**Kick-off: AC servo motor, 130 mm frame, 2 kW**

Builders of feed axes and automation machines buy our drives and then look elsewhere for the motor. We need a mid-priced AC servo motor of our own, 20,000 a year. Cost matters, but so does a long working life.

**Ratings.** 9.55 N m continuous at 2,000 rpm, 28.6 N m peak for 3 s, 3,000 rpm top speed. Our drive gives three phases at up to 220 V, 13 A continuous and 42 A for 3 s. It also handles overload and safe stop. It reads a 23-bit serial absolute position, and the turn count must survive a power cut. The axes are horizontal, so nothing has to be held with the power off.

**Shaft load.** 600 N radial at the middle of the key and 250 N axial in either direction. Under that load at 2,000 rpm the bearings should last 10,000 hours.

**Machine side.** 130 mm square face, 110 h7 spigot 5 mm high, four 9 mm holes on a 145 mm circle with M8 screws put in from behind. Shaft end 22 h6, its tip 57 mm in front of the face, with an 8 x 7 x 40 key and an M6 tapped end.

**Cables.** Customers' plugs are MIL-DTL-5015 shell size 20, one for power and earth and one for the encoder. They must leave square to the shaft, because machines have no room behind the motor. Open sockets must stay clean.

**Room and mass.** At most 200 mm behind the mounting face, 125 mm above the shaft axis before the cables are plugged in, and 9 kg.

**Surroundings.** IP65, oil mist and 40 °C air, bolted to a 400 x 400 x 20 mm aluminium plate. The encoder must be replaceable without drawing the rotor.

We are a motor maker and can pay for dedicated tooling at this volume. We have no labour for winding or inserting coils by hand.

# The design

**1. What the ratings ask of the motor**

- Torque: 9.55 N m continuous and 28.6 N m peak, with no gear between rotor and shaft.
- Bearings: they sit 99.5 mm apart, and the radial load acts 46 mm ahead of the front one. The front bearing carries 600 x (99.5 + 46) / 99.5 = 877 N and the rear one 277 N.
- Length is the tight limit. Flange 14, housing 101, rear bracket 11 and encoder cover 53 add up to 179 mm of the 200 allowed.

**2. Coils on single teeth, because of length and labour**

A distributed winding in a one-piece core is the usual alternative. With eight poles its coils span 45°, about 35 mm of arc, and need heads of roughly 25 mm at each end. Mine take 11.2 mm. The difference is about 28 mm. Leaving out my connection ring and its socket would win back about 10 mm, so the motor would be some 197 mm long with almost no slack, and the longer heads would add copper loss. Its coils also have to be inserted through narrow slot mouths.

I use twelve slots and ten poles. Each tooth is a separate segment, so a machine winds it in the open. Round dovetails lock the twelve segments into a ring. Each tooth carries 28 turns of 1.4 mm wire on moulded end insulators and film liners.

- Turns: four coils in series give 112 turns a phase and an estimated 54 V per 1,000 rpm, so 162 V at 3,000 rpm. The winding's resistive and inductive drop comes on top; whether the sum stays under the drive's 220 V has to be worked out, at rated and at peak current.
- Current: at about 0.85 N m per ampere, 11.3 A gives 9.6 N m. The peak needs about 37 A, because the teeth saturate. Both figures are to be tested.
- Loading: 9.55 / (2π x 0.036² x 0.0602) = 19.5 kPa of shear at the 72 mm bore.
- Copper loss: each phase has about 19.5 m of wire, 0.295 Ω when hot. 3 x 11.3² x 0.295 = 113 W.

A connection ring, a circuit board with heavy copper, joins all 24 coil ends. That replaces hand-laid jumpers.

**3. A rotor with little cogging**

Twenty NdFeB magnets are bonded to two keyed packs of laminations. Twelve slots and ten poles cog every 6°. The flats stand 1.5° off the key and the rear pack is turned over, so the rows lie 3° apart and the main ripple cancels. A 13 g magnet at 33 mm radius pulls with 0.013 x 0.033 x 314² = 42 N at top speed, or 0.08 MPa on its bond. A glass wrap backs the bond. The air gap over the wrap is 0.6 mm.

**4. An extruded housing between two cast brackets**

A die-cast bucket would save one joint. Over 101 mm, a draft of 1.5° costs 2.6 mm a side, more than the 2 mm depth of the ribs at the middle of the sides. An extrusion in 6063-T6 needs no draft and gives ribs and bolt passages in one section. Its corners are recessed, so the body stays 9.2 mm from each mounting hole's centre, and an M8 washer of 8 mm radius fits.

Both registers and the stator seat are one stepped bore, cut in one chucking. That keeps the small air gap even.

Four M5 bolts clamp the stack and engage 13 mm of thread in the flange. At 5 kN each and a friction of 0.15 they hold 4 x 5,000 x 0.15 x 0.0669 = 200 N m against the 28.6 N m peak.

**5. Holding the stator when the aluminium grows**

The core is shrunk in with 0.1 mm on the diameter. Aluminium outgrows steel here by 0.00135 mm a kelvin, so the fit lets go after 74 K, at about 94 °C, and sooner at the loose end of the tolerances. I estimate the housing at 86 to 96 °C, so a shrink fit alone is not enough.

Eleven segments are therefore bonded with heat-conducting epoxy. A 4 mm pin stands in the notch of the top one. Peak torque puts 28.6 / 0.059 = 485 N on the seat, about 0.02 MPa on the bond, or 39 MPa of shear if the pin carried it alone. Epoxy potting fills the notches and carries heat from the coil heads.

**6. Shaft and bearings**

The front bearing locates the shaft. If the rear one did, heat growth between the bearings would move the output end. The front bearing goes on over the 24 mm seal land, so 25 mm is the next standard bore: a 6205. A steel retainer clamps its outer ring and a circlip holds its inner ring. The rear 6204 floats under a wave washer of 150 N.

- Life: with 250 N axial plus the preload, P = 0.56 x 877 + 1.7 x 400 = 1,170 N. At a catalogue rating of 14 kN that gives about 14,000 h at 2,000 rpm. How long the grease lasts in a hot bearing is still to be calculated.
- Bending: 877 N at the front bearing goes with 600 x 0.046 = 27.6 N m, or 18 MPa in the 25 mm journal. The circlip groove sees 17 MPa; even a notch factor of 4 makes that only 68 MPa, against some 250 MPa of fatigue strength.
- Key: 28.6 / 0.0088 / (2.95 x 32) = 34 MPa on its flank in the shaft, against a yield strength of about 300 MPa.

The shaft is C45, with the seal land induction hardened. The lip runs at 3.8 m/s at top speed.

**7. Upright connectors and a dry inside**

Power enters over the housing through a cast pedestal. The encoder socket stands on the encoder cover. Three phase leads drop through a rubber-lined window to a keyed plug on the connection ring. The earth lead has its own screw on bare housing metal, and four bare pads earth the pedestal.

O-rings seal both brackets and the cover, and flat gaskets seal the pedestal and both sockets. Tethered rubber caps close the sockets.

The encoder is a bought 23-bit unit with a battery-backed turn count, on a taper at the shaft's rear end. Its seven leads are looped, so the cover can be drawn off before the plug is pulled.

**8. Processes at 20,000 a year**

- Flange, rear bracket, cover and pedestal: die-cast A380, with draft everywhere and 0.5 mm of stock on machined faces.
- Housing: extruded, sawn, bored and milled.
- Shaft: turned, milled, induction hardened and ground.
- Laminations: M270-35A, 0.35 mm, stamped and glued into packs in the die.
- Coils: wound by machine. Connection ring: an etched circuit board.
- Insulators: moulded in PBT-GF30 V0. Liners and label: die-cut PET film.
- Balance plates and bearing retainer: blanked, then bored or tapped.
- Pedestal gasket and dust caps: moulded nitrile.
- Bought: bearings, seals, magnets, encoder, receptacles, plugs and screws.

**9. Order of assembly**

1. Fit insulators and liners to each segment and wind it. Slide the twelve together and solder on the connection ring.
2. Press the pin into the housing, heat the housing, slide the stator in and pot it.
3. Fit gasket, pedestal, earth lug, power plug and receptacle.
4. Build the rotor, wrap and balance it. Press on the rear bearing, then the flange with its clamped front bearing, and fit the circlip.
5. Guide the rotor in. Add the rear bracket with shim and wave washer, the tie bolts and the shaft seal.
6. Fit the encoder, plug it in and close the cover. Fit the key and the label, and close the caps.

For service, four screws free the cover and the encoder comes off without moving the rotor. A burnt winding means a new housing and stator together.

**10. Check against the brief**

| Target | Verdict |
|---|---|
| 9.55 N m, 28.6 N m peak, 3,000 rpm | to be tested |
| 220 V, 13 A, 42 A | estimated 162 V back EMF before the winding's drop, 11.3 A and 37 A; to be tested |
| 23-bit position, turn count kept | position met by the bought encoder; turn count open, as it needs a 3.6 V battery in the drive or cable: does our drive have one? |
| 600 N radial, 250 N axial, 10,000 h | fatigue life met by calculation, about 14,000 h at the front bearing; grease life open |
| Machine face and shaft | met; the ground 22 h6 seat starts 8 mm in front of the face |
| Plugs square to the shaft, sockets covered | met |
| 200 mm behind the face | met, 179 mm |
| 125 mm above the axis | met, 112.3 mm with caps closed |
| 9 kg | estimated 8 kg; to be weighed |
| IP65, oil mist | to be tested |
| Continuous duty in 40 °C air | winding estimated at 100 to 112 °C; to be tested. The encoder must be chosen to stand the housing's 96 °C |
| Encoder replaceable | met; the cover comes off rearwards, so in a tight machine the motor is unbolted first |
| No hand winding | met |
| Mid price | not costed; quotes for parts and tooling are needed before release |

Trade-offs I accept: there is no temperature sensor in the winding, so protection rests on the drive. The potted winding cannot be repaired. Without a brake, the shaft is free when power is off.

Not settled: the shrink fit can let go when hot, so the bond must first be proven at peak torque and 96 °C.

design.py (build123d, millimetres) builds the pieces and their assembly, and ends with product, the parts list, where each made piece names the folder of its shop programs. Its other words: bodies: what moves as one, the first standing still; joins: how the copies of a body hold; joints: a tree, each at 0 in the pose drawn; flexible: thin and springy; cables: drawn only; order: each copy with the way it comes from, and how far; show: about six seconds of the product at work; stands: false if it is held, hung or bolted down; mounted: what a wall, door or bench holds; in_place: wound, tied or threaded where it sits; carries: the load of its use; yearly: how many are made in a year; spec: the ratings, loads, sizes and flows of such a product; drives: what moves each axis; tools: tool points with their payload. Part 1 of 2:

FILE: design.py
"""AC servo motor, 130 mm frame, 2 kW: twelve slots, ten poles, absolute encoder, no brake.

Pieces on the shaft axis are built along their own Z, which points to the output end;
their X is the product's y and their Y is up. Places along the axis count from the mounting face.
"""
from functools import cache
from math import cos, radians, sin, sqrt, tan

from build123d import *


# ---------------------------------------------------------------- shop sizes
stock = 0.5  # machining stock on the die castings
nose = 0.4  # radius of turned inside corners
lead_in = 0.5
cast_radius = 1
draft_out, draft_in = 1.5, 3
clearance_hole = {3: 3.4, 4: 4.5, 5: 5.5}
thread_pitch = {3: 0.5, 4: 0.7, 5: 0.8, 6: 1}
cord, gland_depth, gland_width, gland_edge = 1.5, 1.15, 2, 0.3  # O-rings and their recesses
gasket, gasket_gap = 1, 0.8  # flat gaskets, free and squeezed

flange_size, flange_thick, flange_corner, flange_edge = 130, 14, 9, 2
axis_height = flange_size / 2
mount_circle, mount_hole = 145, 9
spigot_d, spigot_high = 109.98, 5  # 110 h7
register_d, register_long, register_play = 119, 5.5, 0.04  # the middle of H7/g6
register_inner_r, register_lead_in = 56.3, 0.7
flange_web = (-3, 1)  # rear and front face of the web
spigot_inner_r, seal_hub_r, front_hub_r = 50.5, 24.5, 30
rib_thick, flange_ribs, flange_rib_top = 2.5, 8, -13
face_pocket_deep, face_wall, mount_boss_r, tie_boss_wide = 9.5, 3, 7.3, 8.4
seal = (24, 40, 7)  # bore, outside, width
seal_z, seal_shoulder_d = -2.5, 36
front_bearing = (25, 52, 15, 33.6)  # 6205: bore, outside, width, inner ring
front_bearing_z = -21
bearing_play, bearing_grip, bearing_nip = 0.02, 0.01, 0.3  # the nip outlasts the bearing's width tolerance of 0.12 and the casting's of 0.1
retainer_thick, retainer_d, retainer_bore = 4.76, 60, 41
retainer_screw_r, retainer_ear_r, retainer_seat_z, retainer_seat_d = 30.5, 5, -1, 9.525
retainer_peg_r, retainer_peg_high, retainer_peg_play = 2.3, 2.5, 0.15
sealing_washer = (4.2, 8, 1)

# ---------------------------------------------------------------- housing
housing_long, housing_half, face_half, recess_foot = 101, 64.5, 41, 48.5
housing_z = -flange_thick - housing_long
groove_first, groove_pitch, groove_wide, grooves, last_groove_wide = 4.1, 4.55, 3.05, 8, 4
rib_root_r, shallow_deep, top_flat_half = 62.5, 1.2, 20
flute_first, flute_pitch, flute_wide, flute_deep = 52.7, 3.9, 2.1, 0.5
tie_bolt_at, tie_bolt_long, tie_void = (-35, 57), 120, 6
extruded_bore, rear_register_d, stator_seat_r, seat_relief_wide = 116, 117, 59, 1.3
lead_window_z, lead_window, lead_window_corner = -104, (14.8, 19.4), 2.2
stator_pin, stator_pin_hole, stator_pin_at = (4, 8), 3.98, (8, 0)  # ISO 2338 m6; places under the pedestal count from its middle
earth_screw_at = (11.7, -5.2)

# ---------------------------------------------------------------- rear bracket
bracket_thick, bracket_wall, bracket_edge = 11, 3.5, 1.4
tie_seat_deep, tie_seat_d = 5, 10
rear_bearing = (20, 47, 14, 28.6)  # 6204
shim, wave_washer = (39, 46.8, 0.5), (39, 46, 0.5, 2)  # bore, outside, thickness, fitted height
wave_preload = 0.2  # the crests stand so far into their seats
rear_floor = bracket_wall - bracket_thick
rear_bearing_z = housing_z + rear_floor + shim[2] + wave_washer[3]
rear_hub_r, rear_hub_top, shaft_hole = 27, 10, 19
ear_pockets = [[(13, 62.6), (38.5, 62.6), (38.5, 48.3), (29, 54.7), (13, 59.8)], [(-13, 62.6), (-29, 62.6), (-29, 54.7), (-13, 59.8)]]
pilot_d, pilot_inner_d, pilot_high = 70, 64.6, 3.5
encoder_seat_high, encoder_recess_d, encoder_screw_r = 1, 50, 28.5
boss_r, boss_top = 3.5, 1.5

# ---------------------------------------------------------------- encoder cover
cover_z = housing_z - bracket_thick
cover_long, barrel_d, barrel_edge, cover_draft = 53, 76.4, 1.5, 1
cover_wall, end_recess_d, end_recess_deep = 3, 65, 0.5
foot_half, foot_thick, foot_screw_side, foot_notch = 41, 9, 26.8, 30
cover_screw_at, scallop_r = (-22.5, 35.5), 4.4
fin_places, fin_thick, fin_long, fin_root = (24.3, 18, 12, -14.7), 2.7, 40, 0.6
pad_place, pad_wide = -1.5, 16.2
box_half, box_long, box_top, box_centre, box_root = 21, 43.5, 53, -23, 0.8
box_pocket, box_pocket_deep = [(18, 50), (-18, 50), (-18, 35.5), (-7, 40), (7, 40), (18, 35.5)], 3.5
foot_core_at, foot_core_d, foot_core_deep = (21, 37), 4.4, 6.5
label_thick, label_top, label_top_r, label_base, label_half, label_neck_half = 0.1, 5, 8.7, -10, 18.5, 8

# ---------------------------------------------------------------- pedestal, receptacles and caps
pedestal_z, pedestal_size, pedestal_high, pedestal_corner, pedestal_draft = -94, 41, 22, 2, 1.3
pedestal_floor, pedestal_screws = 3, (16, 25.6)
earth_pad_d, screw_seat_d, screw_seat_deep = 5.6, 6.4, 0.3  # bare pads under the floor and bare seats on it
opening, opening_boss_r, opening_draft = 34, 3, 2
tapped_deep = 7  # blind M3 threads
plate_size, plate_thick, plate_corner, plate_holes, plate_hole_d = 38.1, 3.5, 2.5, 29.4, 3.2  # MIL-DTL-5015 shell size 20
shell_d, shell_high, shell_bore, shell_tail = 31.75, 22, 26.5, (29, 11.5)  # 1 1/4-18 UNEF
contact_r, contact_tail, pin_d = 6.5, 15.5, 2.4  # size 12 contacts with solder cups
cap_d, cap_skirt, cap_high, cap_grip = 35.3, 9.5, 25, 0.8
rim_d, rim_thick, cap_dish, cap_dish_deep = 39.5, 1.8, (28, 32), 0.5
tab_wide, tab_reach, strap_wide, strap_thick, strap_reach, rim_blend = 7, 26.5, 8.4, 1.2, 25.5, 3
gasket_bore = 32
lug_thick, lug_reach, lug_high, lug_angle = 0.8, 7.5, 4.8, 80
collar_deep, collar_wall, collar_play = 5.7, 1, 0.2  # the gasket's collar in the lead window
power_lead, signal_wire, lead_bend = 2, 1, 6  # 1.5 mm2 with a thin ETFE wall
earth_loop_r = 12.5
sems_washers = {3: (0.5, 0.7), 4: (1.2, 1)}  # plain or serrated washer, and spring washer

# ---------------------------------------------------------------- stator
slots, bore_r, bond_line = 12, 36, 0.02
# The housing outgrows the core by 0.00135 a kelvin, so the shrink fit alone would let go at about 95 C.
# The seat is therefore bonded too, and a pin and the resin in the core's notches key it to the housing.
shrink_fit = 0.1  # on the diameter
stator_r = stator_seat_r + shrink_fit / 2
core_steel, lamination, laminations = "electrical steel M270-35A", 0.35, 172  # each pack is stacked to its height within half a sheet
stack = lamination * laminations
stack_front = -30
stack_z = stack_front - stack
tooth_half, yoke_x, shoe_x, shoe_tip = 5, 52.5, 38.1, (36.2, 8.4)
tongue_at, tongue_r, tongue_play = (56.7, 0.8), 1.2, 0.03  # its middle stands off the joint, so that it locks by 0.3 a side
peg_x, peg_hole, peg_long, notch_x, notch_play = 55.3, 2.5, 2.5, 57.5, 0.06
liner_thick, liner_back, liner_lip = 0.25, 8, 3.2
insulator_base, insulator_high, insulator_wall, nose_corner = 3, 11.2, 1.4, 1.8  # the base and the liner on it give 3 of creepage to the core
inner_guide_half, outer_guide_half, insulator_back_r = 8.5, 12.4, 57.3  # the next segment's dovetail slides past it
terminal_x, terminal_wall, wire_slot = 53.3, 3, (1.35, 1.5)  # the slot's width at its foot and at its top
jog_from, jog_rise, jog_radius = 1, 2.4, 2.5  # where each end of a coil steps out into its slot
bare_wire, wire, wire_pitch = 1.4, 1.47, 1.55  # the copper, and over its enamel
winding = (range(9), range(7, 0, -1), range(7), range(5, 0, -1))  # places along the tooth in each layer, from the yoke: 28 turns
ring_thick, ring_inner_r, ring_outer_r, ring_hole, wire_proud = 1.6, 36.6, 56.5, 1.8, 0.7
ring_z = stack_z - insulator_high - ring_thick
ring_peg_x, ring_peg_d, ring_peg_high, ring_peg_hole = 53.8, 2, 2.7, 2.1
phase_pad_y, phase_pitch, phase_pad_hole = 39.4, 5.5, 1.8
power_socket_y, power_socket_size = 37, (18.8, 9.5, 8.2)
power_plug_y, power_plug_z, power_plug_size = 40.5, -4.25, (16.4, 12, 5.6)
potting_skin, potting_cover, potting_inner_r, potting_nose_r, potting_wall_long = 0.5, 1.2, 36.2, 55.5, 4

# ---------------------------------------------------------------- rotor
poles, skew, air_gap, wrap_thick = 10, 3, 0.6, 0.3
magnet_thick, magnet_edge, magnet_wide, magnet_long = 4, 1.6, 18, 29.5  # 0.6 shorter than its pack, which holds 0.2
rotor_r = bore_r - air_gap
flat_r = rotor_r - wrap_thick - magnet_thick
nib_r, vent_r, vent_d, mark_at, mark_d = 33, 22.5, 6, (5, 20), 2
core_seat_d, core_key, core_key_floor = 30, 6, 13
balance_d, balance_thick, balance_grip = 69, 3.04, 0.05

# ---------------------------------------------------------------- shaft
shaft_d, shaft_tip, shaft_shoulder = 21.99, 57, 6  # 22 h6
key_size, key_z, key_seat, keyway_wide = (8, 7, 40), 32.5, 4, 7.97  # DIN 6885 A in a P9 seat
tip_thread_deep, stub_thread_deep, centre_d = 20, 12, {6: 8, 4: 5}  # tapped centres after DIN 332 D
front_abutment_d, collar_d, collar_z, rear_abutment_d, neck_d = 31, 34, -23.5, 25.6, 18
circlip, circlip_margin = (23.9, 1.2, 1.3), 1.7  # DIN 471: groove diameter, thickness, groove width; land behind the groove
relief_wide, relief_deep = 2, 0.25
taper_d, taper_long, taper = 9, 10, 0.1

# ---------------------------------------------------------------- encoder
encoder_z = cover_z - encoder_seat_high
encoder_d, encoder_long, encoder_board_z, encoder_hub_d, spring_thick = 48, 17, -20, 16, 0.3
encoder_hub_z, socket_y, signal_pitch, signal_leads = -1, 15, 2, 7
taper_z = encoder_z + encoder_hub_z
shaft_end = taper_z - taper_long

BASE = (Align.CENTER, Align.CENTER, Align.MIN)
HANGS = (Align.CENTER, Align.CENTER, Align.MAX)


# ================================================================ sketches and places that several pieces share
def slope(angle):
    return tan(radians(angle))


def turn(point, angle):
    x, y, a = point[0], point[1], radians(angle)
    return (x * cos(a) - y * sin(a), x * sin(a) + y * cos(a), *point[2:])


def pinwheel(*points):
    """The points on all four sides."""
    return [turn(p, 90 * side) for side in range(4) for p in points]


def corners(across, along):
    return [(i * across / 2, j * along / 2) for i, j in ((1, 1), (-1, 1), (-1, -1), (1, -1))]


def bend_arc(before, point, after, radius):
    """Start, middle and end of the arc that rounds the corner at point."""
    back, on = ((p - point).normalized() for p in (before, after))
    half = radians(back.get_angle(on)) / 2
    return [point + back * (radius / tan(half)), point + (back + on).normalized() * (radius / sin(half) - radius), point + on * (radius / tan(half))]


def corner_arc(before, corner, after):
    """The arc at a corner (u, v, radius); the point alone if it is sharp."""
    return bend_arc(*(Vector(p[:2]) for p in (before, corner, after)), corner[2]) if len(corner) > 2 else [Vector(corner)]


def outline(points, plane=Plane.XY):
    """A sketch through corners (u, v) or (u, v, radius)."""
    if sum(a[0] * b[1] - b[0] * a[1] for a, b in zip(points, [*points[1:], points[0]])) < 0:
        points = points[::-1]
    arcs = [corner_arc(points[k - 2], points[k - 1], p) for k, p in enumerate(points)]
    edges = [Edge.make_three_point_arc(*arc) for arc in arcs if len(arc) == 3]
    edges += [Edge.make_line(arcs[k - 1][-1], arc[0]) for k, arc in enumerate(arcs) if (arcs[k - 1][-1] - arc[0]).length > 1e-6]
    with BuildSketch(plane) as sketch:
        add(Face(Wire(edges)))
    return sketch.sketch


def half_section(points):
    """A section (r, z) to revolve about Z."""
    return outline(points, Plane.XZ)


def turned_away(contour, beyond):
    """All between a turned contour and the plane z = beyond."""
    return half_section([*contour, (contour[-1][0], beyond), (contour[0][0], beyond)])


def drill_deep(size, thread_deep):
    return thread_deep + 3 * thread_pitch[size]


def tapped_hole(size, thread_deep):
    """Section of a blind tapped hole that goes down from z = 0."""
    core, deep = (size - thread_pitch[size]) / 2, drill_deep(size, thread_deep)
    return half_section([(0, 0), (size / 2, 0), (size / 2, -thread_deep), (core, -thread_deep), (core, -deep), (0, -deep - core * slope(20))])


@cache
def tapped(size, thread_deep):
    with BuildPart() as hole:
        revolve(tapped_hole(size, thread_deep), Axis.Z)
    return hole.part


@cache
def rib(long, high):
    """A cast rib along X that stands on z = 0, with draft and rounded roots."""
    top, foot = rib_thick / 2, rib_thick / 2 + slope(draft_in) * high
    half = [(top, high, 0.8), (foot, 0, cast_radius), (foot + 1.5, 0), (foot + 1.5, -0.5)]
    with BuildPart() as solid:
        extrude(outline([*half, *[(-y, *rest) for y, *rest in reversed(half)]], Plane.YZ), long / 2, both=True)
    return solid.part


@cache
def boss(radius, high):
    """A cast boss that stands on z = 0."""
    foot = radius + slope(draft_out) * high
    with BuildPart() as solid:
        revolve(half_section([(0, high), (radius, high), (foot, 0, cast_radius), (foot + 1.5, 0), (foot + 1.5, -0.5), (0, -0.5)]), Axis.Z)
    return solid.part


def pocket(sketch, deep):
    """A cored pocket with draft and a rounded floor, against its sketch's normal."""
    with BuildPart() as core:
        extrude(sketch, -deep, taper=draft_in)
        mouth = Plane(sketch.faces()[0])
        fillet([e for e in core.edges() if abs(mouth.to_local_coords(e.center()).Z + deep) < 1e-4], 0.5)
    return core.part


def body_outline():
    """The ribbed body's envelope: a square with its corners recessed for the mounting bolts."""
    return pinwheel((recess_foot, face_half, 1.5), (face_half, recess_foot, 1.5), (face_half, housing_half, 1.6), (-face_half, housing_half, 1.6))


def opening_outline(plane):
    """The cored opening under a receptacle, between its four screw bosses."""
    edge, inner = opening / 2, plate_holes / 2 - opening_boss_r
    return outline(pinwheel((edge, inner, 1.7), (inner, inner, opening_boss_r), (inner, edge, 1.7)), plane)


tie_bolts = pinwheel(tie_bolt_at)
mount_holes = pinwheel(turn((mount_circle / 2, 0), 45))
cover_screws = pinwheel(cover_screw_at)
retainer_screws = [(retainer_screw_r, 0), (-retainer_screw_r, 0)]
encoder_screws = [(encoder_screw_r, 0), (-encoder_screw_r, 0)]
receptacle_screws = corners(plate_holes, plate_holes)
retainer_pegs = [turn(p, 90) for p in retainer_screws]
register_r, rear_register_r = ((d - register_play) / 2 for d in (register_d, rear_register_d))


def register_contour(radius, face, way):
    """A bracket's joint face and plain register, from outside in; way is the side on which the housing lies."""
    end = face + way * register_long
    return [(flange_size * 0.7, face), (radius, face, nose), (radius, end - way * register_lead_in), (radius - slope(20) * register_lead_in, end), (register_inner_r - 2, end)]


def gland(bore, face, way):
    """The recess for an O-ring at the mouth of a bore, from the face inward."""
    floor, radius = face + way * gland_depth, bore / 2
    return [(radius + gland_width, face), (radius + gland_width, floor, nose), (radius + gland_edge, floor), (radius, floor + way * gland_edge)]


# ================================================================ front flange
front_seat_r = (front_bearing[1] + bearing_play) / 2
front_seat_floor = front_bearing_z + front_bearing[2]
front_hub_end = front_bearing_z + bearing_nip
retainer_peg_end = front_bearing_z - retainer_peg_high
flange_register = register_contour(register_r, -flange_thick, -1)
flange_bearing_seat = [(front_seat_r + lead_in, front_hub_end), (front_seat_r, front_hub_end + lead_in),
                       (front_seat_r, front_seat_floor, nose), (front_seat_r - 3, front_seat_floor), (front_seat_r - 3, front_seat_floor + 1, nose),
                       (seal_shoulder_d / 2, front_seat_floor + 1), (seal_shoulder_d / 2, seal_z + 1), (seal_shoulder_d / 2 - 2, seal_z + 1)]
flange_face = [(flange_size * 0.7, 0), (spigot_d / 2, 0, nose), (spigot_d / 2, spigot_high - lead_in), (spigot_d / 2 - lead_in, spigot_high), (spigot_inner_r - 1, spigot_high)]
flange_seal_seat = [(seal_hub_r + 1, spigot_high), (seal[1] / 2 + slope(20), spigot_high), (seal[1] / 2, spigot_high - 1), (seal[1] / 2, seal_z, nose), (seal_shoulder_d / 2 - 2, seal_z)]
flange_parting = -flange_thick - stock
flange_shut_off = seal_z + stock


@cache
def flange_casting():
    front, lean = spigot_high + stock, slope(draft_in)
    register_end, hub_end = flange_parting - register_long, front_hub_end
    web_rear, web_front = flange_web
    with BuildPart() as casting:
        with BuildSketch(Plane.XY.offset(flange_parting)):
            RectangleRounded(flange_size, flange_size, flange_corner)
        extrude(amount=flange_thick + 2 * stock, taper=draft_out)
        fillet(casting.edges().group_by(Axis.Z)[-1], flange_edge)
        # the mounting face is cored out round the bolt bosses
        with BuildSketch(Plane.XY.offset(stock), mode=Mode.PRIVATE) as pockets:
            RectangleRounded(flange_size - 2 * face_wall, flange_size - 2 * face_wall, flange_corner - face_wall)
            Circle(spigot_d / 2 + face_wall + stock, mode=Mode.SUBTRACT)
            with PolarLocations(mount_circle / 2, 4, 45):
                Circle(mount_boss_r, mode=Mode.SUBTRACT)
                Rectangle(20, 2 * face_wall, align=(Align.MAX, Align.CENTER), mode=Mode.SUBTRACT)
            with PolarLocations(0, 4):
                with Locations(tie_bolt_at):
                    Rectangle(tie_boss_wide, 30, mode=Mode.SUBTRACT)
            fillet([v for v in pockets.vertices() if max(abs(v.X), abs(v.Y)) < flange_size / 2 - face_wall - 0.1 or min(abs(v.X), abs(v.Y)) < face_half], 1.3)
        add(pocket(pockets.sketch, face_pocket_deep), mode=Mode.SUBTRACT)
        # spigot and register
        revolve(half_section([(0, front), (spigot_d / 2 + stock, front), (spigot_d / 2 + stock + lean * spigot_high, stock), (0, stock)]), Axis.Z)
        revolve(half_section([(0, flange_parting), (register_r + stock + lean * register_long, flange_parting), (register_r + stock, register_end), (0, register_end)]), Axis.Z)
        # the web between rim and hub
        deep = front - web_front
        revolve(half_section([(spigot_inner_r + lean * deep, front), (spigot_inner_r, web_front, 1.5), (seal_hub_r + lean * deep, web_front, 1.5), (seal_hub_r, front)]), Axis.Z, mode=Mode.SUBTRACT)
        deep = web_rear - register_end
        revolve(half_section([(register_inner_r, register_end), (register_inner_r - slope(2) * deep, web_rear, 1.5), (0, web_rear), (0, register_end)]), Axis.Z, mode=Mode.SUBTRACT)
        deep = web_rear - hub_end
        revolve(half_section([(0, hub_end), (front_hub_r, hub_end), (front_hub_r + slope(draft_out) * deep, web_rear, 1.5), (front_hub_r + 4, web_rear), (0, web_rear + 1)]), Axis.Z)
        for places, radius in ((retainer_screws, retainer_ear_r - 0.7), (retainer_pegs, retainer_peg_r + 1)):
            with Locations(*[Location((x, y, web_rear), (180, 0, 0)) for x, y in places]):
                add(boss(radius, deep))
        # two pegs centre and clock the bearing retainer
        with Locations(*[(x, y, hub_end) for x, y in retainer_pegs]):
            Cone(retainer_peg_r - 0.2, retainer_peg_r, hub_end - retainer_peg_end, align=HANGS)
        with Locations(Location((0, 0, web_rear), (180, 0, 0))):
            with PolarLocations((front_hub_r + register_inner_r) / 2, flange_ribs, 180 / flange_ribs):
                add(rib(register_inner_r - front_hub_r + 1.5, web_rear - flange_rib_top))
        # cored seats and holes
        seat, step, floor, throat = front_seat_r - 0.3, front_seat_r - 3 - stock, front_seat_floor - stock, seal_shoulder_d / 2 - stock
        revolve(half_section([(0, hub_end), (seat, hub_end), (seat - slope(2.5) * (floor - hub_end), floor, 0.7), (step + 0.3, floor), (step, floor + 1),
                              (throat + 0.3, floor + 1), (throat, flange_shut_off),
                              (seal[1] / 2 - 0.8, flange_shut_off, cast_radius), (seal[1] / 2 - 0.3, front), (0, front)]), Axis.Z, mode=Mode.SUBTRACT)
        with Locations(*[(x, y, flange_parting) for x, y in mount_holes]):
            Cone(mount_hole / 2 - 0.9, mount_hole / 2 - 0.3, flange_thick + 2 * stock, align=BASE, mode=Mode.SUBTRACT)
        with Locations(*[(x, y, flange_parting) for x, y in tie_bolts]):
            Cone(1.35, 1.95, flange_thick + 2 * stock, align=BASE, mode=Mode.SUBTRACT)
        with Locations(*[(x, y, web_front) for x, y in retainer_screws]):
            Cone(1.5, 2, 9, align=HANGS, mode=Mode.SUBTRACT)
    return casting.part


def make_front_flange():
    with BuildPart() as flange:
        add(flange_casting())
        for contour, beyond in ((flange_register, -30), (flange_bearing_seat, -30), (flange_face, 10), (flange_seal_seat, 10)):
            revolve(turned_away(contour, beyond), Axis.Z, mode=Mode.SUBTRACT)
        with Locations(*mount_holes):
            Hole(mount_hole / 2)
        with Locations(*tie_bolts):
            Hole(5 / 2)
        with Locations(*[(x, y, flange_web[1]) for x, y in retainer_screws]):
            CounterBoreHole(clearance_hole[4] / 2, retainer_seat_d / 2, flange_web[1] - retainer_seat_z)
    return flange.part


def make_retainer():
    with BuildPart() as plate:
        with BuildSketch() as sketch:
            Circle(retainer_d / 2)
            SlotCenterToCenter(2 * retainer_screw_r, 2 * retainer_ear_r)
            with Locations(*retainer_pegs):
                Circle(retainer_peg_r + retainer_peg_play, mode=Mode.SUBTRACT)
            fillet([v for v in sketch.vertices() if abs(Vector(v).length - retainer_d / 2) < 1e-4 and abs(v.Y) > 1], 0.5)
            Circle(retainer_bore / 2, mode=Mode.SUBTRACT)
        extrude(amount=retainer_thick)
        with Locations(*retainer_screws):
            Hole(4 / 2)
    return plate.part


# ================================================================ housing
stator_shoulder = stack_z - housing_z
register_deep = register_long + 0.5
seat_mouth = housing_long - register_deep - 1.5
# both registers and the stator's seat are one stepped bore, cut from the front in one pass
housing_bore = [*gland(register_d, housing_long, -1), (register_d / 2, housing_long - register_deep), (stator_seat_r, seat_mouth), (stator_seat_r, stator_shoulder),
                (rear_register_d / 2, stator_shoulder), (rear_register_d / 2, 0)]
housing_rear_gland = gland(rear_register_d, 0, 1)
lead_window_at = (lead_window_z - pedestal_z, 0)
pedestal_holes = corners(*pedestal_screws)
housing_top = Plane((0, housing_half, pedestal_z - housing_z), x_dir=(0, 0, 1), z_dir=(0, 1, 0))


def housing_outline():
    """Corners of the extruded section. Ribs have their roots on a circle; over each tie bolt their grooves are shallow."""
    points = []
    for side in range(4):
        flutes = [flute_first + k * flute_pitch for k in range(3)]
        wall = [p for y in flutes for p in ((face_half, y - flute_wide / 2), (face_half - flute_deep, y - flute_wide / 2 + 0.3), (face_half - flute_deep, y + flute_wide / 2 - 0.3), (face_half, y + flute_wide / 2))]
        edge = [(recess_foot, face_half, 1.5), (face_half, recess_foot, 1.5), *wall, (face_half, housing_half, 0.6)]
        for hand, k in [*((1, k) for k in reversed(range(grooves))), *((-1, k) for k in range(grooves))]:
            near = groove_first + k * groove_pitch - groove_wide / 2
            far = near + (last_groove_wide if k == grooves - 1 else groove_wide)
            if side == 0 and near < top_flat_half:
                continue
            shallow = hand < 0 and far > abs(tie_bolt_at[0]) - tie_void / 2
            floor = housing_half - shallow_deep if shallow else sqrt(rib_root_r**2 - near**2)
            root = 0.6 if shallow else 1
            groove = [(hand * far, housing_half, 0.45), (hand * far, floor, root), (hand * near, floor, root), (hand * near, housing_half, 0.45)]
            edge += groove[::hand]
        edge += [(-face_half, housing_half, 0.6), *[(-x, y) for x, y in reversed(wall)]]
        points += [turn(p, 90 * side) for p in edge]
    return points


def make_housing():
    with BuildPart() as housing:
        extrude(outline(housing_outline()), housing_long)
        with Locations(*tie_bolts):
            Hole(tie_void / 2)
        for contour in (housing_bore, housing_rear_gland):
            revolve(half_section([(0, contour[0][1]), *contour, (0, contour[-1][1])]), Axis.Z, mode=Mode.SUBTRACT)
        # relief at the shoulder, so that the first sheet lies flat
        with Locations((0, 0, stator_shoulder)):
            Cylinder(stator_seat_r + relief_deep, seat_relief_wide, align=BASE, mode=Mode.SUBTRACT)
        # under the pedestal: lead window, four screws, earth screw and stator pin. Each ends on the core's back or behind the resin
        with BuildSketch(housing_top):
            with Locations(lead_window_at):
                RectangleRounded(*lead_window, lead_window_corner)
            with Locations(*pedestal_holes):
                Circle(3 / 2)
            with Locations(earth_screw_at):
                Circle(4 / 2)
            with Locations(stator_pin_at):
                Circle(stator_pin_hole / 2)
        extrude(amount=-10, mode=Mode.SUBTRACT)
    return housing.part


# ================================================================ rear bracket
rear_seat_r = (rear_bearing[1] + bearing_play) / 2
pilot_r, pilot_end = (pilot_d - register_play) / 2, -bracket_thick - pilot_high
encoder_seat = -bracket_thick - encoder_seat_high
bracket_register = register_contour(rear_register_r, 0, 1)
bracket_bearing_seat = [(rear_hub_r + 1, rear_hub_top), (rear_seat_r + lead_in, rear_hub_top), (rear_seat_r, rear_hub_top - 2 * lead_in), (rear_seat_r, rear_floor, nose),
                        (shaft_hole / 2, rear_floor), (shaft_hole / 2, -bracket_thick - 1), (shaft_hole / 2 - 1.5, -bracket_thick - 1)]
bracket_rear_face = [(flange_size * 0.6, -bracket_thick), (pilot_r, -bracket_thick, nose), (pilot_r, pilot_end + lead_in), (pilot_r - lead_in, pilot_end), (pilot_inner_d / 2 - 1, pilot_end)]
bracket_encoder_seat = [(pilot_inner_d / 2, pilot_end), (pilot_inner_d / 2, encoder_seat, nose), (encoder_recess_d / 2, encoder_seat), (encoder_recess_d / 2, -bracket_thick, nose), (shaft_hole / 2 - 1, -bracket_thick)]
bracket_shut_off = -bracket_thick - stock


@cache
def bracket_casting():
    rear = -bracket_thick - stock
    register_end, hub_end = register_long + stock, rear_hub_top + stock
    with BuildPart() as casting:
        extrude(outline(body_outline(), Plane.XY.offset(stock)), -(bracket_thick + 2 * stock), taper=draft_out)
        fillet(casting.edges().group_by(Axis.Z)[0], bracket_edge - 0.2)
        for corner_list in ear_pockets:
            with PolarLocations(0, 4):
                add(pocket(outline([(x, y, 1.3) for x, y in corner_list], Plane.XY.offset(stock)), stock - rear_floor), mode=Mode.SUBTRACT)
        # register, and the room for the power socket inside it
        revolve(half_section([(0, stock), (rear_register_r + stock + slope(2) * register_long, stock), (rear_register_r + stock, register_end), (0, register_end)]), Axis.Z)
        deep = register_end - rear_floor
        revolve(half_section([(register_inner_r, register_end), (register_inner_r - slope(2.7) * deep, rear_floor, 1.5), (0, rear_floor), (0, register_end)]), Axis.Z, mode=Mode.SUBTRACT)
        # bearing hub, screw bosses and ribs
        deep = hub_end - rear_floor
        revolve(half_section([(0, hub_end), (rear_hub_r, hub_end), (rear_hub_r + slope(draft_out) * deep, rear_floor, 1.5), (rear_hub_r + 4, rear_floor), (0, rear_floor - 1)]), Axis.Z)
        with Locations(*[(x, y, rear_floor) for x, y in cover_screws + encoder_screws]):
            add(boss(boss_r, boss_top - rear_floor))
        with Locations((0, 0, rear_floor)):
            with PolarLocations((rear_hub_r + register_inner_r) / 2, 4, Vector(1, 0).get_angle(Vector(cover_screw_at))):
                add(rib(register_inner_r - rear_hub_r + 1.5, -1 - rear_floor))
        # pilot for the cover and seat for the encoder
        end, seat = pilot_end - stock, encoder_seat - stock
        revolve(half_section([(0, rear), (pilot_r + stock + 0.2, rear), (pilot_r + stock, end), (pilot_inner_d / 2 - 0.3, end), (pilot_inner_d / 2 - stock, seat),
                              (encoder_recess_d / 2 - stock, seat), (encoder_recess_d / 2 - stock - 0.2, rear - 0.01), (0, rear - 0.01)]), Axis.Z)
        # cored seat and holes
        seat, floor = rear_seat_r - 0.3, rear_floor + stock
        revolve(half_section([(0, hub_end), (seat, hub_end), (seat - slope(2.3) * (hub_end - floor), floor, cast_radius), (shaft_hole / 2 - 0.4, floor),
                              (shaft_hole / 2 - 0.8, rear - 0.01), (0, rear - 0.01)]), Axis.Z, mode=Mode.SUBTRACT)
        with Locations(*[(x, y, rear) for x, y in tie_bolts]):
            Cone(tie_seat_d / 2 - 0.3, tie_seat_d / 2 - 0.7, tie_seat_deep, align=BASE, mode=Mode.SUBTRACT)
    return casting.part


def make_rear_bracket():
    with BuildPart() as bracket:
        add(bracket_casting())
        for contour, beyond in ((bracket_register, 20), (bracket_bearing_seat, 20), (bracket_rear_face, -20), (bracket_encoder_seat, -20)):
            revolve(turned_away(contour, beyond), Axis.Z, mode=Mode.SUBTRACT)
        with Locations(*[Location((x, y, -bracket_thick), (180, 0, 0)) for x, y in tie_bolts]):
            CounterBoreHole(clearance_hole[5] / 2, tie_seat_d / 2, tie_seat_deep)
        with Locations(*[Location((x, y, -bracket_thick), (180, 0, 0)) for x, y in cover_screws], *[Location((x, y, encoder_seat), (180, 0, 0)) for x, y in encoder_screws]):
            add(tapped(3, tapped_deep), mode=Mode.SUBTRACT)
    return bracket.part


# ================================================================ encoder cover and pedestal
cover_joint = [(box_top + 7, 0), *gland(pilot_d, 0, -1), (pilot_d / 2, -pilot_high - 0.5, nose), (pilot_d / 2 - 2, -pilot_high - 0.5)]
box_face = Plane((0, box_top, box_centre), x_dir=(0, 0, 1), z_dir=(0, 1, 0))
cover_floor = end_recess_deep + cover_wall - cover_long


@cache
def cover_room():
    mouth = pilot_d / 2 - 0.3
    with BuildPart() as room:
        revolve(half_section([(0, stock), (mouth, stock), (mouth + slope(1.4) * (cover_floor - stock), cover_floor, 2), (0, cover_floor)]), Axis.Z)
    return room.part


@cache
def cover_opening():
    with BuildPart() as core:
        extrude(opening_outline(box_face.offset(2)), -(box_top - pilot_d / 2 + 10), taper=opening_draft)
    return core.part


@cache
def finned_barrel():
    """The cover's barrel with its dished end, and the fins and pads blended into it."""
    end_r, dish = barrel_d / 2 - slope(cover_draft) * (cover_long + stock), end_recess_deep - cover_long
    with BuildPart() as barrel:
        revolve(half_section([(0, stock), (barrel_d / 2, stock), (end_r, -cover_long, barrel_edge), (end_recess_d / 2 + 0.3, -cover_long), (end_recess_d / 2, dish), (0, dish)]), Axis.Z)
        with BuildSketch(Plane.XY.offset(stock)):
            with PolarLocations(0, 3, 90, 270):
                with Locations(*[(x, foot_half) for x in fin_places]):
                    Rectangle(fin_thick, 16, align=(Align.CENTER, Align.MAX))
                with Locations((pad_place, foot_half)):
                    Rectangle(pad_wide, 16, align=(Align.CENTER, Align.MAX))
        extrude(amount=-(fin_long + stock), taper=cover_draft)
        skin = barrel.faces().filter_by(GeomType.CONE).sort_by(SortBy.AREA)[-1]
        fillet([e for e in skin.edges() if -fin_long - 1 < e.center().Z < 0 and e.bounding_box().min.Z > -fin_long - 1], fin_root)
    return barrel.part


@cache
def cover_casting():
    joint, fin_side = Plane.XY.offset(stock), fin_places[0] + fin_thick / 2
    with BuildPart() as casting:
        # connector box, scalloped for the screw beside it
        box_cast_top = box_top + stock + slope(cover_draft) * box_long
        extrude(outline([(box_half, 10), (box_half, box_cast_top), (-box_half, box_cast_top), (-box_half, 10)], joint), -(box_long + stock), taper=cover_draft)
        fillet(casting.edges().group_by(Axis.Z)[0].sort_by(Axis.Y)[1:3], cast_radius)
        with Locations((*cover_screw_at, -foot_thick)):
            Cone(scallop_r + 0.6, scallop_r, box_long, align=HANGS, mode=Mode.SUBTRACT)
        add(finned_barrel())
        skin = casting.faces().filter_by(GeomType.CONE).sort_by(SortBy.AREA)[-1]
        fillet([e for e in skin.edges() if e.center().Y > 0 and abs(e.center().Z + box_long) < cast_radius], box_root)
        # foot, cored from the joint face
        foot = pinwheel((foot_notch, foot_screw_side), (fin_side, foot_notch), (fin_side, foot_half), (-foot_screw_side, foot_half, cast_radius))
        extrude(outline(foot, joint), -(foot_thick + stock), taper=cover_draft)
        add(pocket(outline([(x, y, 1.5) for x, y in box_pocket], joint), box_pocket_deep + stock), mode=Mode.SUBTRACT)
        with Locations(*[(x, y, stock) for x, y in pinwheel(foot_core_at)[1:]]):
            Cone(foot_core_d / 2 - 0.4, foot_core_d / 2, foot_core_deep + stock, align=HANGS, mode=Mode.SUBTRACT)
        with Locations(*[(x, y, stock) for x, y in cover_screws]):
            Cone(1, 1.4, foot_core_deep + stock, align=HANGS, mode=Mode.SUBTRACT)
        add(cover_room(), mode=Mode.SUBTRACT)
        add(cover_opening(), mode=Mode.SUBTRACT)
    return casting.part


def make_encoder_cover():
    with BuildPart() as cover:
        add(cover_casting())
        revolve(turned_away(cover_joint, 5), Axis.Z, mode=Mode.SUBTRACT)
        split(bisect_by=box_face, keep=Keep.BOTTOM)
        with Locations(*cover_screws):
            Hole(clearance_hole[3] / 2, foot_thick)
        with Locations(*[box_face.location * Pos(x, y) for x, y in receptacle_screws]):
            add(tapped(3, tapped_deep), mode=Mode.SUBTRACT)
    return cover.part


def make_label():
    """A round sign over two triangular ones."""
    with BuildPart() as label:
        with BuildSketch():
            add(outline([(label_half, label_base, 1.2), (label_neck_half, label_top), (-label_neck_half, label_top), (-label_half, label_base, 1.2)]))
            with Locations((0, label_top)):
                Circle(label_top_r)
        extrude(amount=label_thick)
    return label.part


floor_top = pedestal_floor + screw_seat_deep


@cache
def pedestal_core():
    """The opening, which runs right through between the two ledges that the screws bear on."""
    top, foot = Plane.XY.offset(pedestal_high + stock), -stock
    with BuildPart() as through:
        extrude(opening_outline(top), foot - pedestal_high - stock, taper=opening_draft)
        half, lean = lead_window[1] / 2, slope(draft_in)
        between_ledges = [(half + lean * z, z) for z in (foot, floor_top + 1)]
        extrude(outline([*between_ledges, *[(-y, z) for y, z in reversed(between_ledges)]], Plane.YZ), opening, both=True, mode=Mode.INTERSECT)
    with BuildPart() as core:
        extrude(opening_outline(top), floor_top - pedestal_high - stock, taper=opening_draft)
        fillet(core.faces().sort_by(Axis.Z)[0].edges(), 0.8)
        add(through.part)
    return core.part


@cache
def pedestal_casting():
    with BuildPart() as casting:
        with BuildSketch(Plane.XY.offset(pedestal_high + stock)):
            RectangleRounded(pedestal_size, pedestal_size, pedestal_corner)
        extrude(amount=-(pedestal_high + 2 * stock), taper=pedestal_draft)
        with Locations(*[(x, y, -stock) for x, y in pedestal_holes]):
            Cone(earth_pad_d / 2 + 0.15, earth_pad_d / 2 + 0.25, gasket_gap, align=HANGS)
        add(pedestal_core(), mode=Mode.SUBTRACT)
    return casting.part


def make_pedestal():
    """z = 0 is the face that the gasket seals on. Four bare pads stand on the housing: they earth the pedestal and set the gasket's squeeze."""
    with BuildPart() as pedestal:
        add(pedestal_casting())
        split(bisect_by=Plane.XY, keep=Keep.TOP)
        split(bisect_by=Plane.XY.offset(pedestal_high), keep=Keep.BOTTOM)
        with Locations(*pedestal_holes):
            Cylinder(earth_pad_d / 2, gasket_gap, align=HANGS)
        with Locations(*[(x, y, pedestal_floor) for x, y in pedestal_holes]):
            Cylinder(screw_seat_d / 2, pedestal_floor, align=BASE, mode=Mode.SUBTRACT)
            Hole(clearance_hole[3] / 2, pedestal_floor + gasket_gap)
        with Locations(*[(x, y, pedestal_high) for x, y in receptacle_screws]):
            add(tapped(3, tapped_deep), mode=Mode.SUBTRACT)
    return pedestal.part


def make_pedestal_gasket():
    """With a collar that lines the housing's window, so that the phase leads touch no metal edge. It is open round the pads, the earth lug and the pin."""
    collar, corner, pad_hole = [size - collar_play for size in lead_window], lead_window_corner - collar_play / 2, earth_pad_d + 0.4
    with BuildPart() as seat:
        with BuildSketch():
            RectangleRounded(pedestal_size - 1, pedestal_size - 1, pedestal_corner)
            RectangleRounded(opening / 2 - 0.8, lead_window[1], 3, align=(Align.MIN, Align.CENTER), mode=Mode.SUBTRACT)
            with Locations((pedestal_screws[0] / 2, 0)):
                SlotCenterToCenter(pedestal_screws[1], pad_hole, rotation=90, mode=Mode.SUBTRACT)
            with Locations(*[(x, y) for x, y in pedestal_holes if x < 0]):
                Circle(pad_hole / 2, mode=Mode.SUBTRACT)
        extrude(amount=gasket)
        with BuildSketch():
            with Locations(lead_window_at):
                RectangleRounded(*collar, corner)
        extrude(amount=-collar_deep)
        with BuildSketch():
            with Locations(lead_window_at):
                RectangleRounded(*[size - 2 * collar_wall for size in collar], corner - collar_wall)
        extrude(amount=collar_deep, both=True, mode=Mode.SUBTRACT)
    return seat.part


cap_roof = gasket_gap + shell_high


def blended_to_rim(wide, reach, corner):
    """The cap's rim seen from above, with a tongue along Y that flares into it."""
    rim = rim_d / 2 - 0.5
    with BuildSketch() as plan:
        Circle(rim)
        with Locations((0, reach / 2)):
            RectangleRounded(wide, abs(reach), corner)
        fillet([v for v in plan.vertices() if abs(Vector(v).length - rim) < 1e-4 and abs(abs(v.X) - wide / 2) < 1e-4], rim_blend)
        Circle(cap_dish[1] / 2 + 0.5, mode=Mode.SUBTRACT)
    return plan.sketch


def cap_strap():
    root, middle = -cap_d / 2 - 0.5, cap_high / 2
    with BuildPart() as strap:
        with BuildSketch(Plane.YZ):
            with BuildLine():
                ways = ((-1, 0), (1, 0))
                Spline((root, cap_high), (1.8 - strap_reach, cap_high - 4), (-strap_reach, middle), (2.2 - strap_reach, 3), (root, 0), tangents=ways)
                Spline((root, cap_high - strap_thick), (2.9 - strap_reach, cap_high - 4.5), (strap_thick - strap_reach, middle), (3.3 - strap_reach, 3.5), (root, gasket), tangents=ways)
                Line((root, cap_high), (root, cap_high - strap_thick))
                Line((root, 0), (root, gasket))
            make_face()
        extrude(amount=strap_wide, both=True)
        extrude(blended_to_rim(strap_wide, -strap_reach - 2, 0.5), 2 * cap_high, both=True, mode=Mode.INTERSECT)
    return strap.part


def make_dust_cap():
    """Cap, strap and receptacle gasket in one moulding; z = 0 is the face that the gasket lies on."""
    under_rim, dish, bore = cap_high - rim_thick, cap_high - cap_dish_deep, (shell_d - cap_grip) / 2
    with BuildPart() as cap:
        revolve(half_section([(0, cap_roof), (bore, cap_roof), (bore, cap_skirt + lead_in), (bore + lead_in, cap_skirt), (cap_d / 2, cap_skirt, 0.6), (cap_d / 2, under_rim),
                              (rim_d / 2, under_rim), (rim_d / 2, cap_high, 0.45), (cap_dish[1] / 2, cap_high), (cap_dish[0] / 2, dish), (0, dish)]), Axis.Z)
        with BuildSketch(Plane.XY.offset(under_rim)):
            add(blended_to_rim(tab_wide, tab_reach, tab_wide / 2 - 0.5))
        extrude(amount=rim_thick)
        with BuildSketch():
            RectangleRounded(plate_size, plate_size, plate_corner)
            Circle(gasket_bore / 2, mode=Mode.SUBTRACT)
            with Locations(*receptacle_screws):
                Circle(clearance_hole[3] / 2, mode=Mode.SUBTRACT)
        extrude(amount=gasket)
        add(cap_strap())
    return cap.part


# ================================================================ stator
def wedge(x):
    """Half the width of a segment at x along its tooth."""
    return x * slope(180 / slots)


def tooth_outline(back):
    """Tooth and shoe, with the yoke cut off square at back."""
    half = [(shoe_tip[0] - 3, shoe_tip[1] - 0.8), (*shoe_tip, 0.4), (shoe_x, tooth_half, 0.5), (yoke_x, tooth_half, 0.5), (yoke_x, wedge(yoke_x)), (back, wedge(back))]
    return outline([*[(x, -y, *r) for x, y, *r in half], *reversed(half)])


def stator_notch():
    with BuildSketch() as notch:
        Rectangle(stator_pin[0], stator_pin[0] + notch_play, align=(Align.MIN, Align.CENTER))
    return notch.sketch


def make_stator_lamination():
    """A round dovetail locks it to its neighbour. The notch in its back lines the sheets up, and in the top segment it takes the stator pin."""
    with BuildPart() as sheet:
        with BuildSketch():
            add(tooth_outline(stator_r + 1))
            Circle(stator_r, mode=Mode.INTERSECT)
            Circle(bore_r, mode=Mode.SUBTRACT)
            with Locations(turn(tongue_at, 180 / slots)):
                Circle(tongue_r)
            with Locations(turn(tongue_at, -180 / slots)):
                Circle(tongue_r + tongue_play, mode=Mode.SUBTRACT)
            with Locations((peg_x, 0)):
                Circle(peg_hole / 2, mode=Mode.SUBTRACT)
            with Locations((notch_x, 0)):
                add(stator_notch(), mode=Mode.SUBTRACT)
        extrude(amount=lamination)
    return sheet.part


nose_half = tooth_half + liner_thick
guide_inner, guide_outer = shoe_x + liner_thick - 0.05, yoke_x - liner_thick + 0.05
turns = [(layer, place) for layer, places in enumerate(winding) for place in places]


def wire_run(layer, place, side):
    """Where a straight run of the wire lies, on one side of the tooth or the other."""
    return Vector(yoke_x - liner_thick - wire / 2 - place * wire_pitch, side * (nose_half + wire / 2 + layer * wire_pitch))


def end_radius(layer):
    return nose_corner + wire / 2 + layer * wire_pitch


first_run, last_run = wire_run(*turns[0], 1), wire_run(*turns[-1], -1)
terminals = [(terminal_x, run.Y) for run in (first_run, last_run)]
ring_peg_at = (ring_peg_x, (first_run.Y + last_run.Y) / 2)


def turned_over(place):
    """A place on the tooth, as the insulator at the rear end has it."""
    return (place[0], -place[1])


def end_profile(half, high, corner, x):
    """The section of a nose or a coil end across the tooth, standing on the insulator's base."""
    top = insulator_base + high
    return outline([(half, insulator_base), (half, top, corner), (-half, top, corner), (-half, insulator_base)], Plane.YZ.offset(x))


@cache
def insulator_body(back_wall):
    with BuildPart() as body:
        with BuildSketch():
            add(tooth_outline(stator_r))
            Circle(insulator_back_r, mode=Mode.INTERSECT)
            Rectangle(2 * stator_r, 2 * outer_guide_half, mode=Mode.INTERSECT)
            Circle(potting_inner_r + 0.3, mode=Mode.SUBTRACT)
        extrude(amount=insulator_base)
        extrude(end_profile(nose_half, nose_corner, nose_corner, guide_inner - 0.5), guide_outer - guide_inner + 1, dir=(1, 0, 0))
        with BuildSketch(Plane.XY.offset(insulator_base)):
            with Locations((guide_inner - insulator_wall / 2, 0)):
                Rectangle(insulator_wall, 2 * inner_guide_half)
            with Locations((guide_outer + back_wall / 2, 0)):
                Rectangle(back_wall, 2 * outer_guide_half)
            Circle(ring_outer_r - 0.1, mode=Mode.INTERSECT)
        extrude(amount=insulator_high - insulator_base, taper=0.7)
    return body.part


def make_insulator(back_wall=insulator_wall):
    with BuildPart() as insulator:
        add(insulator_body(back_wall))
        with BuildSketch():
            with Locations(((guide_inner + guide_outer) / 2, 0)):
                RectangleRounded(guide_outer - guide_inner - 1, 2 * (tooth_half - insulator_wall), 1)
        extrude(amount=insulator_base + nose_corner - insulator_wall, taper=2, mode=Mode.SUBTRACT)
        # the peg's tip carries the gate, whose vestige stands free in the core's hole
        with Locations((peg_x, 0)):
            Cone(peg_hole / 2 - 0.25, peg_hole / 2 - 0.04, peg_long, align=HANGS)
    return insulator.part


def ring_peg():
    with BuildPart() as peg:
        revolve(half_section([(0, 0), (ring_peg_d / 2, 0), (ring_peg_d / 2 - 0.03, ring_thick + 0.4), (ring_peg_d / 2 - 0.4, ring_peg_high), (0, ring_peg_high)]), Axis.Z)
    return peg.part


def make_terminal_insulator():
    """For the rear end. Two slots in its back wall pinch the coil's ends and hold them upright, and a peg locates the connection ring."""
    with BuildPart() as insulator:
        add(make_insulator(terminal_wall))
        for terminal in terminals:
            for z, wide in zip((insulator_base, insulator_high), wire_slot):
                with BuildSketch(Plane.XY.offset(z)):
                    with Locations(Vector(turned_over(terminal)) - Vector(terminal_wall / 2, 0)):
                        SlotCenterToCenter(terminal_wall, wide)
            slot = loft(mode=Mode.PRIVATE)
            add(slot.split(Plane.YZ.offset(guide_outer)), mode=Mode.SUBTRACT)
        with Locations((*turned_over(ring_peg_at), insulator_high)):
            add(ring_peg())
    return insulator.part


liner_long = stack + 2 * insulator_base - 0.2
shoe_way = (Vector(shoe_tip) - Vector(shoe_x, tooth_half)).normalized()


def make_slot_liner():
    """A film channel on the tooth's flank at y = tooth_half, centred on z = 0."""
    lip = Vector(shoe_x, tooth_half) + shoe_way * liner_lip
    inward = Vector(shoe_way.Y, -shoe_way.X) * liner_thick
    knee = shoe_x + liner_thick * slope(shoe_way.get_angle(Vector(-1, 0)) / 2)
    section = [(lip.X, lip.Y), (shoe_x, tooth_half, 2 * liner_thick), (yoke_x, tooth_half, 2 * liner_thick), (yoke_x, tooth_half + liner_back),
               (yoke_x - liner_thick, tooth_half + liner_back), (yoke_x - liner_thick, nose_half, liner_thick), (knee, nose_half, liner_thick), ((lip + inward).X, (lip + inward).Y)]
    with BuildPart() as liner:
        extrude(outline(section), liner_long / 2, both=True)
    return liner.part


run_half = stack / 2 + insulator_base
tail_end = stack / 2 + insulator_high + ring_thick + wire_proud


def coil_path():
    """The wire from its start to its end, as the points of each bend. Both ends step out into their slots and stand through the connection ring."""
    def at(place, z):
        return Vector(place.X, place.Y, z)

    def crossing(start, end, way, level):
        return [(at(wire_run(layer, place, side), way * (run_half + end_radius(level))), end_radius(layer)) for (layer, place), side in ((start, way), (end, -way))]

    def jog(run, terminal):
        return [(at(run, -run_half - jog_from), jog_radius), (at(Vector(terminal), -run_half - jog_from - jog_rise), jog_radius), (at(Vector(terminal), -tail_end), 0)]

    way = jog(first_run, terminals[0])[::-1]
    for this, following in zip(turns, [*turns[1:], None]):
        way += crossing(this, this, 1, this[0])
        if following:
            # it climbs a layer at the rear end; against the yoke it stays low, and the next turn passes over it
            way += crossing(this, following, -1, following[0] if following[1] else this[0])
    way += jog(last_run, terminals[1])
    return [[way[0][0]], *[bend_arc(a[0], b[0], c[0], b[1]) for a, b, c in zip(way, way[1:], way[2:])], [way[-1][0]]]


def make_coil():
    bends = coil_path()
    with BuildPart() as coil:
        with BuildLine() as path:
            for before, bend in zip(bends, bends[1:]):
                Line(before[-1], bend[0])
                if len(bend) == 3:
                    ThreePointArc(*bend)
        with BuildSketch(Plane.XY.offset(-tail_end)):
            with Locations(terminals[0]):
                Circle(wire / 2)
        sweep(path=path.wire())
    return coil.part


tooth_angles = [90 + 360 / slots * k for k in range(slots)]
coil_starts, coil_ends, ring_pegs = ([turn(place, a) for a in tooth_angles] for place in (*terminals, ring_peg_at))
phase_pads = [(x, phase_pad_y) for x in (phase_pitch, 0, -phase_pitch)]  # U, V, W


def make_connection_ring():
    with BuildPart() as board:
        with BuildSketch():
            Circle(ring_outer_r)
            Circle(ring_inner_r, mode=Mode.SUBTRACT)
            for places, hole in ((coil_starts + coil_ends, ring_hole), (ring_pegs, ring_peg_hole), (phase_pads, phase_pad_hole)):
                with Locations(*places):
                    Circle(hole / 2, mode=Mode.SUBTRACT)
        extrude(amount=ring_thick)
    return board.part


def wound_end(back_wall):
    """The room that one end of a wound tooth takes."""
    outer, high = -last_run.Y + wire / 2 + 0.1, end_radius(len(winding) - 1) + wire / 2 + 0.1
    side = [(guide_inner - 0.3, wedge(guide_inner - 0.3) - 0.15), ((outer + 0.15) / wedge(1), outer), (guide_outer + 0.3, outer)]
    with BuildPart() as room:
        extrude(end_profile(outer, high, high - wire_pitch, side[0][0]), side[-1][0] - side[0][0], dir=(1, 0, 0))
        extrude(outline([*[(x, -y) for x, y in side], *reversed(side)]), insulator_high, mode=Mode.INTERSECT)
        add(insulator_body(back_wall))
        half = [(potting_inner_r - 1, shoe_tip[1] + 0.3), side[0], (yoke_x + 0.5, wedge(yoke_x + 0.5) - 0.15)]
        extrude(outline([*[(x, -y) for x, y in half], *reversed(half)]), insulator_base)
    return room.part

def make_potting():
    """Epoxy over both coil ends and the connection ring, in the slots and in the core's notches, centred on the stack; what soaks in between the wires is left out, simplified.

    It is poured round a mandrel, into a cup at each end. The rear cup lines the housing up to the resin's narrow band, and so shuts off the window and the screw holes.
    """
    end = stack / 2
    board = -end - insulator_high - ring_thick
    with BuildPart() as rear_end:
        add(wound_end(terminal_wall))
        with BuildSketch(Plane.XY.offset(insulator_base)):
            with Locations(*[turned_over((terminal_x - 2, y)) for _, y in terminals]):
                SlotCenterToCenter(4, wire + 0.3)
        extrude(amount=insulator_high - insulator_base)
    with BuildPart() as potting:
        front, rear, nose = end + insulator_high + potting_skin, board - potting_cover, ring_outer_r + potting_skin
        step = end + housing_z + seat_mouth - stack_front  # from here on it stands inside the flange's register
        between_notches = 180 / slots
        revolve(half_section([(potting_inner_r, end), (stator_seat_r, end), (stator_seat_r, step), (potting_nose_r, step + 1), (potting_nose_r, front),
                              (potting_inner_r + 0.4, front), (potting_inner_r, front - 0.4)]).rotate(Axis.Z, between_notches), Axis.Z)
        band = -end - potting_wall_long
        revolve(half_section([(potting_inner_r, -end), (rear_register_d / 2, -end), (rear_register_d / 2, band), (nose + 0.2, band), (nose, rear), (potting_inner_r, rear)]), Axis.Z)
        with PolarLocations(0, slots, tooth_angles[0]):
            with Locations((0, 0, end)):
                add(wound_end(insulator_wall), mode=Mode.SUBTRACT)
            with Locations(Location((0, 0, -end), (180, 0, 0))):
                add(rear_end.part, mode=Mode.SUBTRACT)
        with Locations((0, 0, board)):
            add(make_washer(2 * ring_inner_r, 2 * ring_outer_r, ring_thick), mode=Mode.SUBTRACT)
            add(socket_body(), mode=Mode.SUBTRACT)
            with Locations(*coil_starts, *coil_ends):
                Cylinder(wire / 2 + 0.03, wire_proud, align=HANGS, mode=Mode.SUBTRACT)
            with Locations(*ring_pegs):
                Cylinder(ring_peg_d / 2, potting_cover, align=HANGS, mode=Mode.SUBTRACT)
        with BuildSketch():
            with PolarLocations(0, slots, tooth_angles[0] + 180 / slots):
                add(outline([(potting_inner_r + 0.1, -0.9), (38.6, -0.9), (38.9, -0.1), (47, -0.1), (53.5, -0.8), (53.5, 0.8), (47, 0.1), (38.9, 0.1), (38.6, 0.9), (potting_inner_r + 0.1, 0.9)]))
        extrude(amount=end + insulator_base, both=True)
        with BuildSketch():
            with PolarLocations(notch_x, slots, tooth_angles[0]):
                add(stator_notch())
            with PolarLocations(0, 1, between_notches):
                Circle(stator_seat_r, mode=Mode.INTERSECT)
        extrude(amount=end, both=True)
        with Locations(Location((0, notch_x, pedestal_z + stator_pin_at[0] - stack_middle), (-90, 0, 0))):
            Cylinder(stator_pin[0] / 2 + notch_play, stator_pin[1], align=BASE, mode=Mode.SUBTRACT)
    return potting.part


# ================================================================ rotor
pole_angles = [90 + skew / 2 + 360 / poles * k for k in range(poles)]


def core_outline():
    """Ten flats with a nib between each two. They stand half the skew off the key, so the rear pack is turned over."""
    seat = magnet_wide / 2 + 0.05
    nib = sqrt(nib_r**2 - seat**2)
    return outline([turn(p, a) for a in pole_angles for p in ((nib, -seat), (flat_r, -seat), (flat_r, seat), (nib, seat))])


def magnet_section():
    with BuildSketch() as sketch:
        with BuildLine():
            edge, half = flat_r + magnet_edge, magnet_wide / 2
            Polyline((edge, half), (flat_r, half), (flat_r, -half), (edge, -half))
            ThreePointArc((edge, -half), (flat_r + magnet_thick, 0), (edge, half))
        make_face()
    return sketch.sketch


def make_rotor_lamination():
    with BuildPart() as sheet:
        with BuildSketch():
            add(core_outline())
            Circle(core_seat_d / 2 + bond_line, mode=Mode.SUBTRACT)
            with Locations((0, core_key_floor + 0.2)):
                RectangleRounded(core_key - 0.05, 5, 0.4, align=(Align.CENTER, Align.MIN))
            with PolarLocations(vent_r, poles // 2, 270):
                Circle(vent_d / 2, mode=Mode.SUBTRACT)
            with Locations(mark_at):  # shows which way round a pack lies
                Circle(mark_d / 2, mode=Mode.SUBTRACT)
        extrude(amount=lamination)
    return sheet.part


def make_magnet():
    with BuildPart() as magnet:
        extrude(magnet_section(), magnet_long, dir=(0, 0, 1))
    return magnet.part


def make_rotor_wrap():
    with BuildPart() as wrap:
        with BuildSketch():
            Circle(rotor_r)
            add(core_outline(), mode=Mode.SUBTRACT)
            with PolarLocations(0, poles, pole_angles[0]):
                add(magnet_section(), mode=Mode.SUBTRACT)
                with Locations((flat_r, 0)):
                    Rectangle(2 * magnet_edge, magnet_wide + 0.1, mode=Mode.SUBTRACT)
        front_row = extrude(amount=stack / 2)
        add(front_row, rotation=(0, 180, 0))
    return wrap.part


balance_bore_r = (core_seat_d - balance_grip) / 2


def make_balance_plate():
    with BuildPart() as plate:
        revolve(half_section([(balance_bore_r, 0), (balance_d / 2, 0), (balance_d / 2, balance_thick), (balance_bore_r + lead_in, balance_thick), (balance_bore_r, balance_thick - lead_in)]), Axis.Z)
    return plate.part


collar_rear = stack_front + balance_thick
core_seat_end = stack_z - balance_thick - 2
rear_journal_z = rear_bearing_z + rear_bearing[2]
neck_z, neck_end = rear_bearing_z - 1, taper_z + 1.5
front_journal_end = front_seat_floor + circlip[2] + circlip_margin + 1
front_journal_d, rear_journal_d = front_bearing[0] + bearing_grip, rear_bearing[0] + bearing_grip
taper_end_d = taper_d - taper * taper_long
reliefs = [(shaft_d, shaft_shoulder, 1), (front_journal_d, front_bearing_z, 1), (core_seat_d, collar_rear, -1), (rear_journal_d, rear_journal_z, -1)]
core_keyway_front = stack_front + core_key / 2


out_r, land_r, front_r, seat_r, rear_r = shaft_d / 2, seal[0] / 2, front_journal_d / 2, core_seat_d / 2, rear_journal_d / 2
shaft_front_contour = [(out_r - 1, shaft_tip), (out_r, shaft_tip - 1), (out_r, shaft_shoulder), (land_r - 0.4, shaft_shoulder), (land_r, shaft_shoulder - 1.5), (land_r, front_journal_end),
                       (front_r, front_journal_end - 1), (front_r, front_bearing_z), (front_abutment_d / 2, front_bearing_z), (front_abutment_d / 2, collar_z),
                       (collar_d / 2, collar_z - 1.5), (collar_d / 2, collar_rear)]
shaft_rear_contour = [(taper_end_d / 2, shaft_end), (taper_d / 2, taper_z), (taper_d / 2, neck_end, nose), (neck_d / 2 - lead_in, neck_end), (neck_d / 2, neck_end + lead_in),
                      (neck_d / 2, neck_z, nose), (rear_r - lead_in, neck_z), (rear_r, neck_z + 1), (rear_r, rear_journal_z), (rear_abutment_d / 2, rear_journal_z),
                      (rear_abutment_d / 2, core_seat_end, nose), (seat_r - lead_in, core_seat_end), (seat_r, core_seat_end + 1.5), (seat_r, collar_rear), (collar_d / 2, collar_rear)]


def make_shaft():
    with BuildPart() as shaft:
        revolve(half_section([(0, shaft_tip), *shaft_front_contour, *reversed(shaft_rear_contour[:-1]), (0, shaft_end)]), Axis.Z)
        for d, z, way in reliefs:
            revolve(half_section([(d / 2 - relief_deep, z), (d, z), (d, z + way * relief_wide), (d / 2 - relief_deep, z + way * relief_wide)]), Axis.Z, mode=Mode.SUBTRACT)
        revolve(half_section([(circlip[0] / 2, front_seat_floor), (collar_d, front_seat_floor), (collar_d, front_seat_floor + circlip[2]), (circlip[0] / 2, front_seat_floor + circlip[2])]), Axis.Z, mode=Mode.SUBTRACT)
        with BuildSketch(Plane((0, shaft_d / 2 - key_seat, key_z), x_dir=(0, 0, 1), z_dir=(0, 1, 0))):
            SlotOverall(key_size[2], keyway_wide)
        extrude(amount=key_size[1], mode=Mode.SUBTRACT)
        with BuildSketch(Plane((0, core_key_floor, core_keyway_front), x_dir=(0, 0, 1), z_dir=(0, 1, 0))):
            SlotOverall(core_keyway_front - core_seat_end + core_key, core_key, align=(Align.MAX, Align.CENTER))
        extrude(amount=core_key, mode=Mode.SUBTRACT)
        for end, size, deep in ((Pos(0, 0, shaft_tip), 6, tip_thread_deep), (Location((0, 0, shaft_end), (180, 0, 0)), 4, stub_thread_deep)):
            with Locations(end):
                add(tapped(size, deep), mode=Mode.SUBTRACT)
                Cone(0, centre_d[size] / 2, centre_d[size] / 2 / slope(30), align=HANGS, mode=Mode.SUBTRACT)
    return shaft.part


# ================================================================ bought parts
def make_washer(bore, outside, thick, edge=0):
    with BuildPart() as washer:
        Cylinder(outside / 2, thick, align=BASE)
        if edge:
            chamfer(washer.edges().filter_by(GeomType.CIRCLE), edge)
        Hole(bore / 2)
    return washer.part


def ball_track(bearing):
    """Pitch radius and ball radius."""
    return (bearing[0] + bearing[1]) / 4, 0.145 * (bearing[1] - bearing[0])
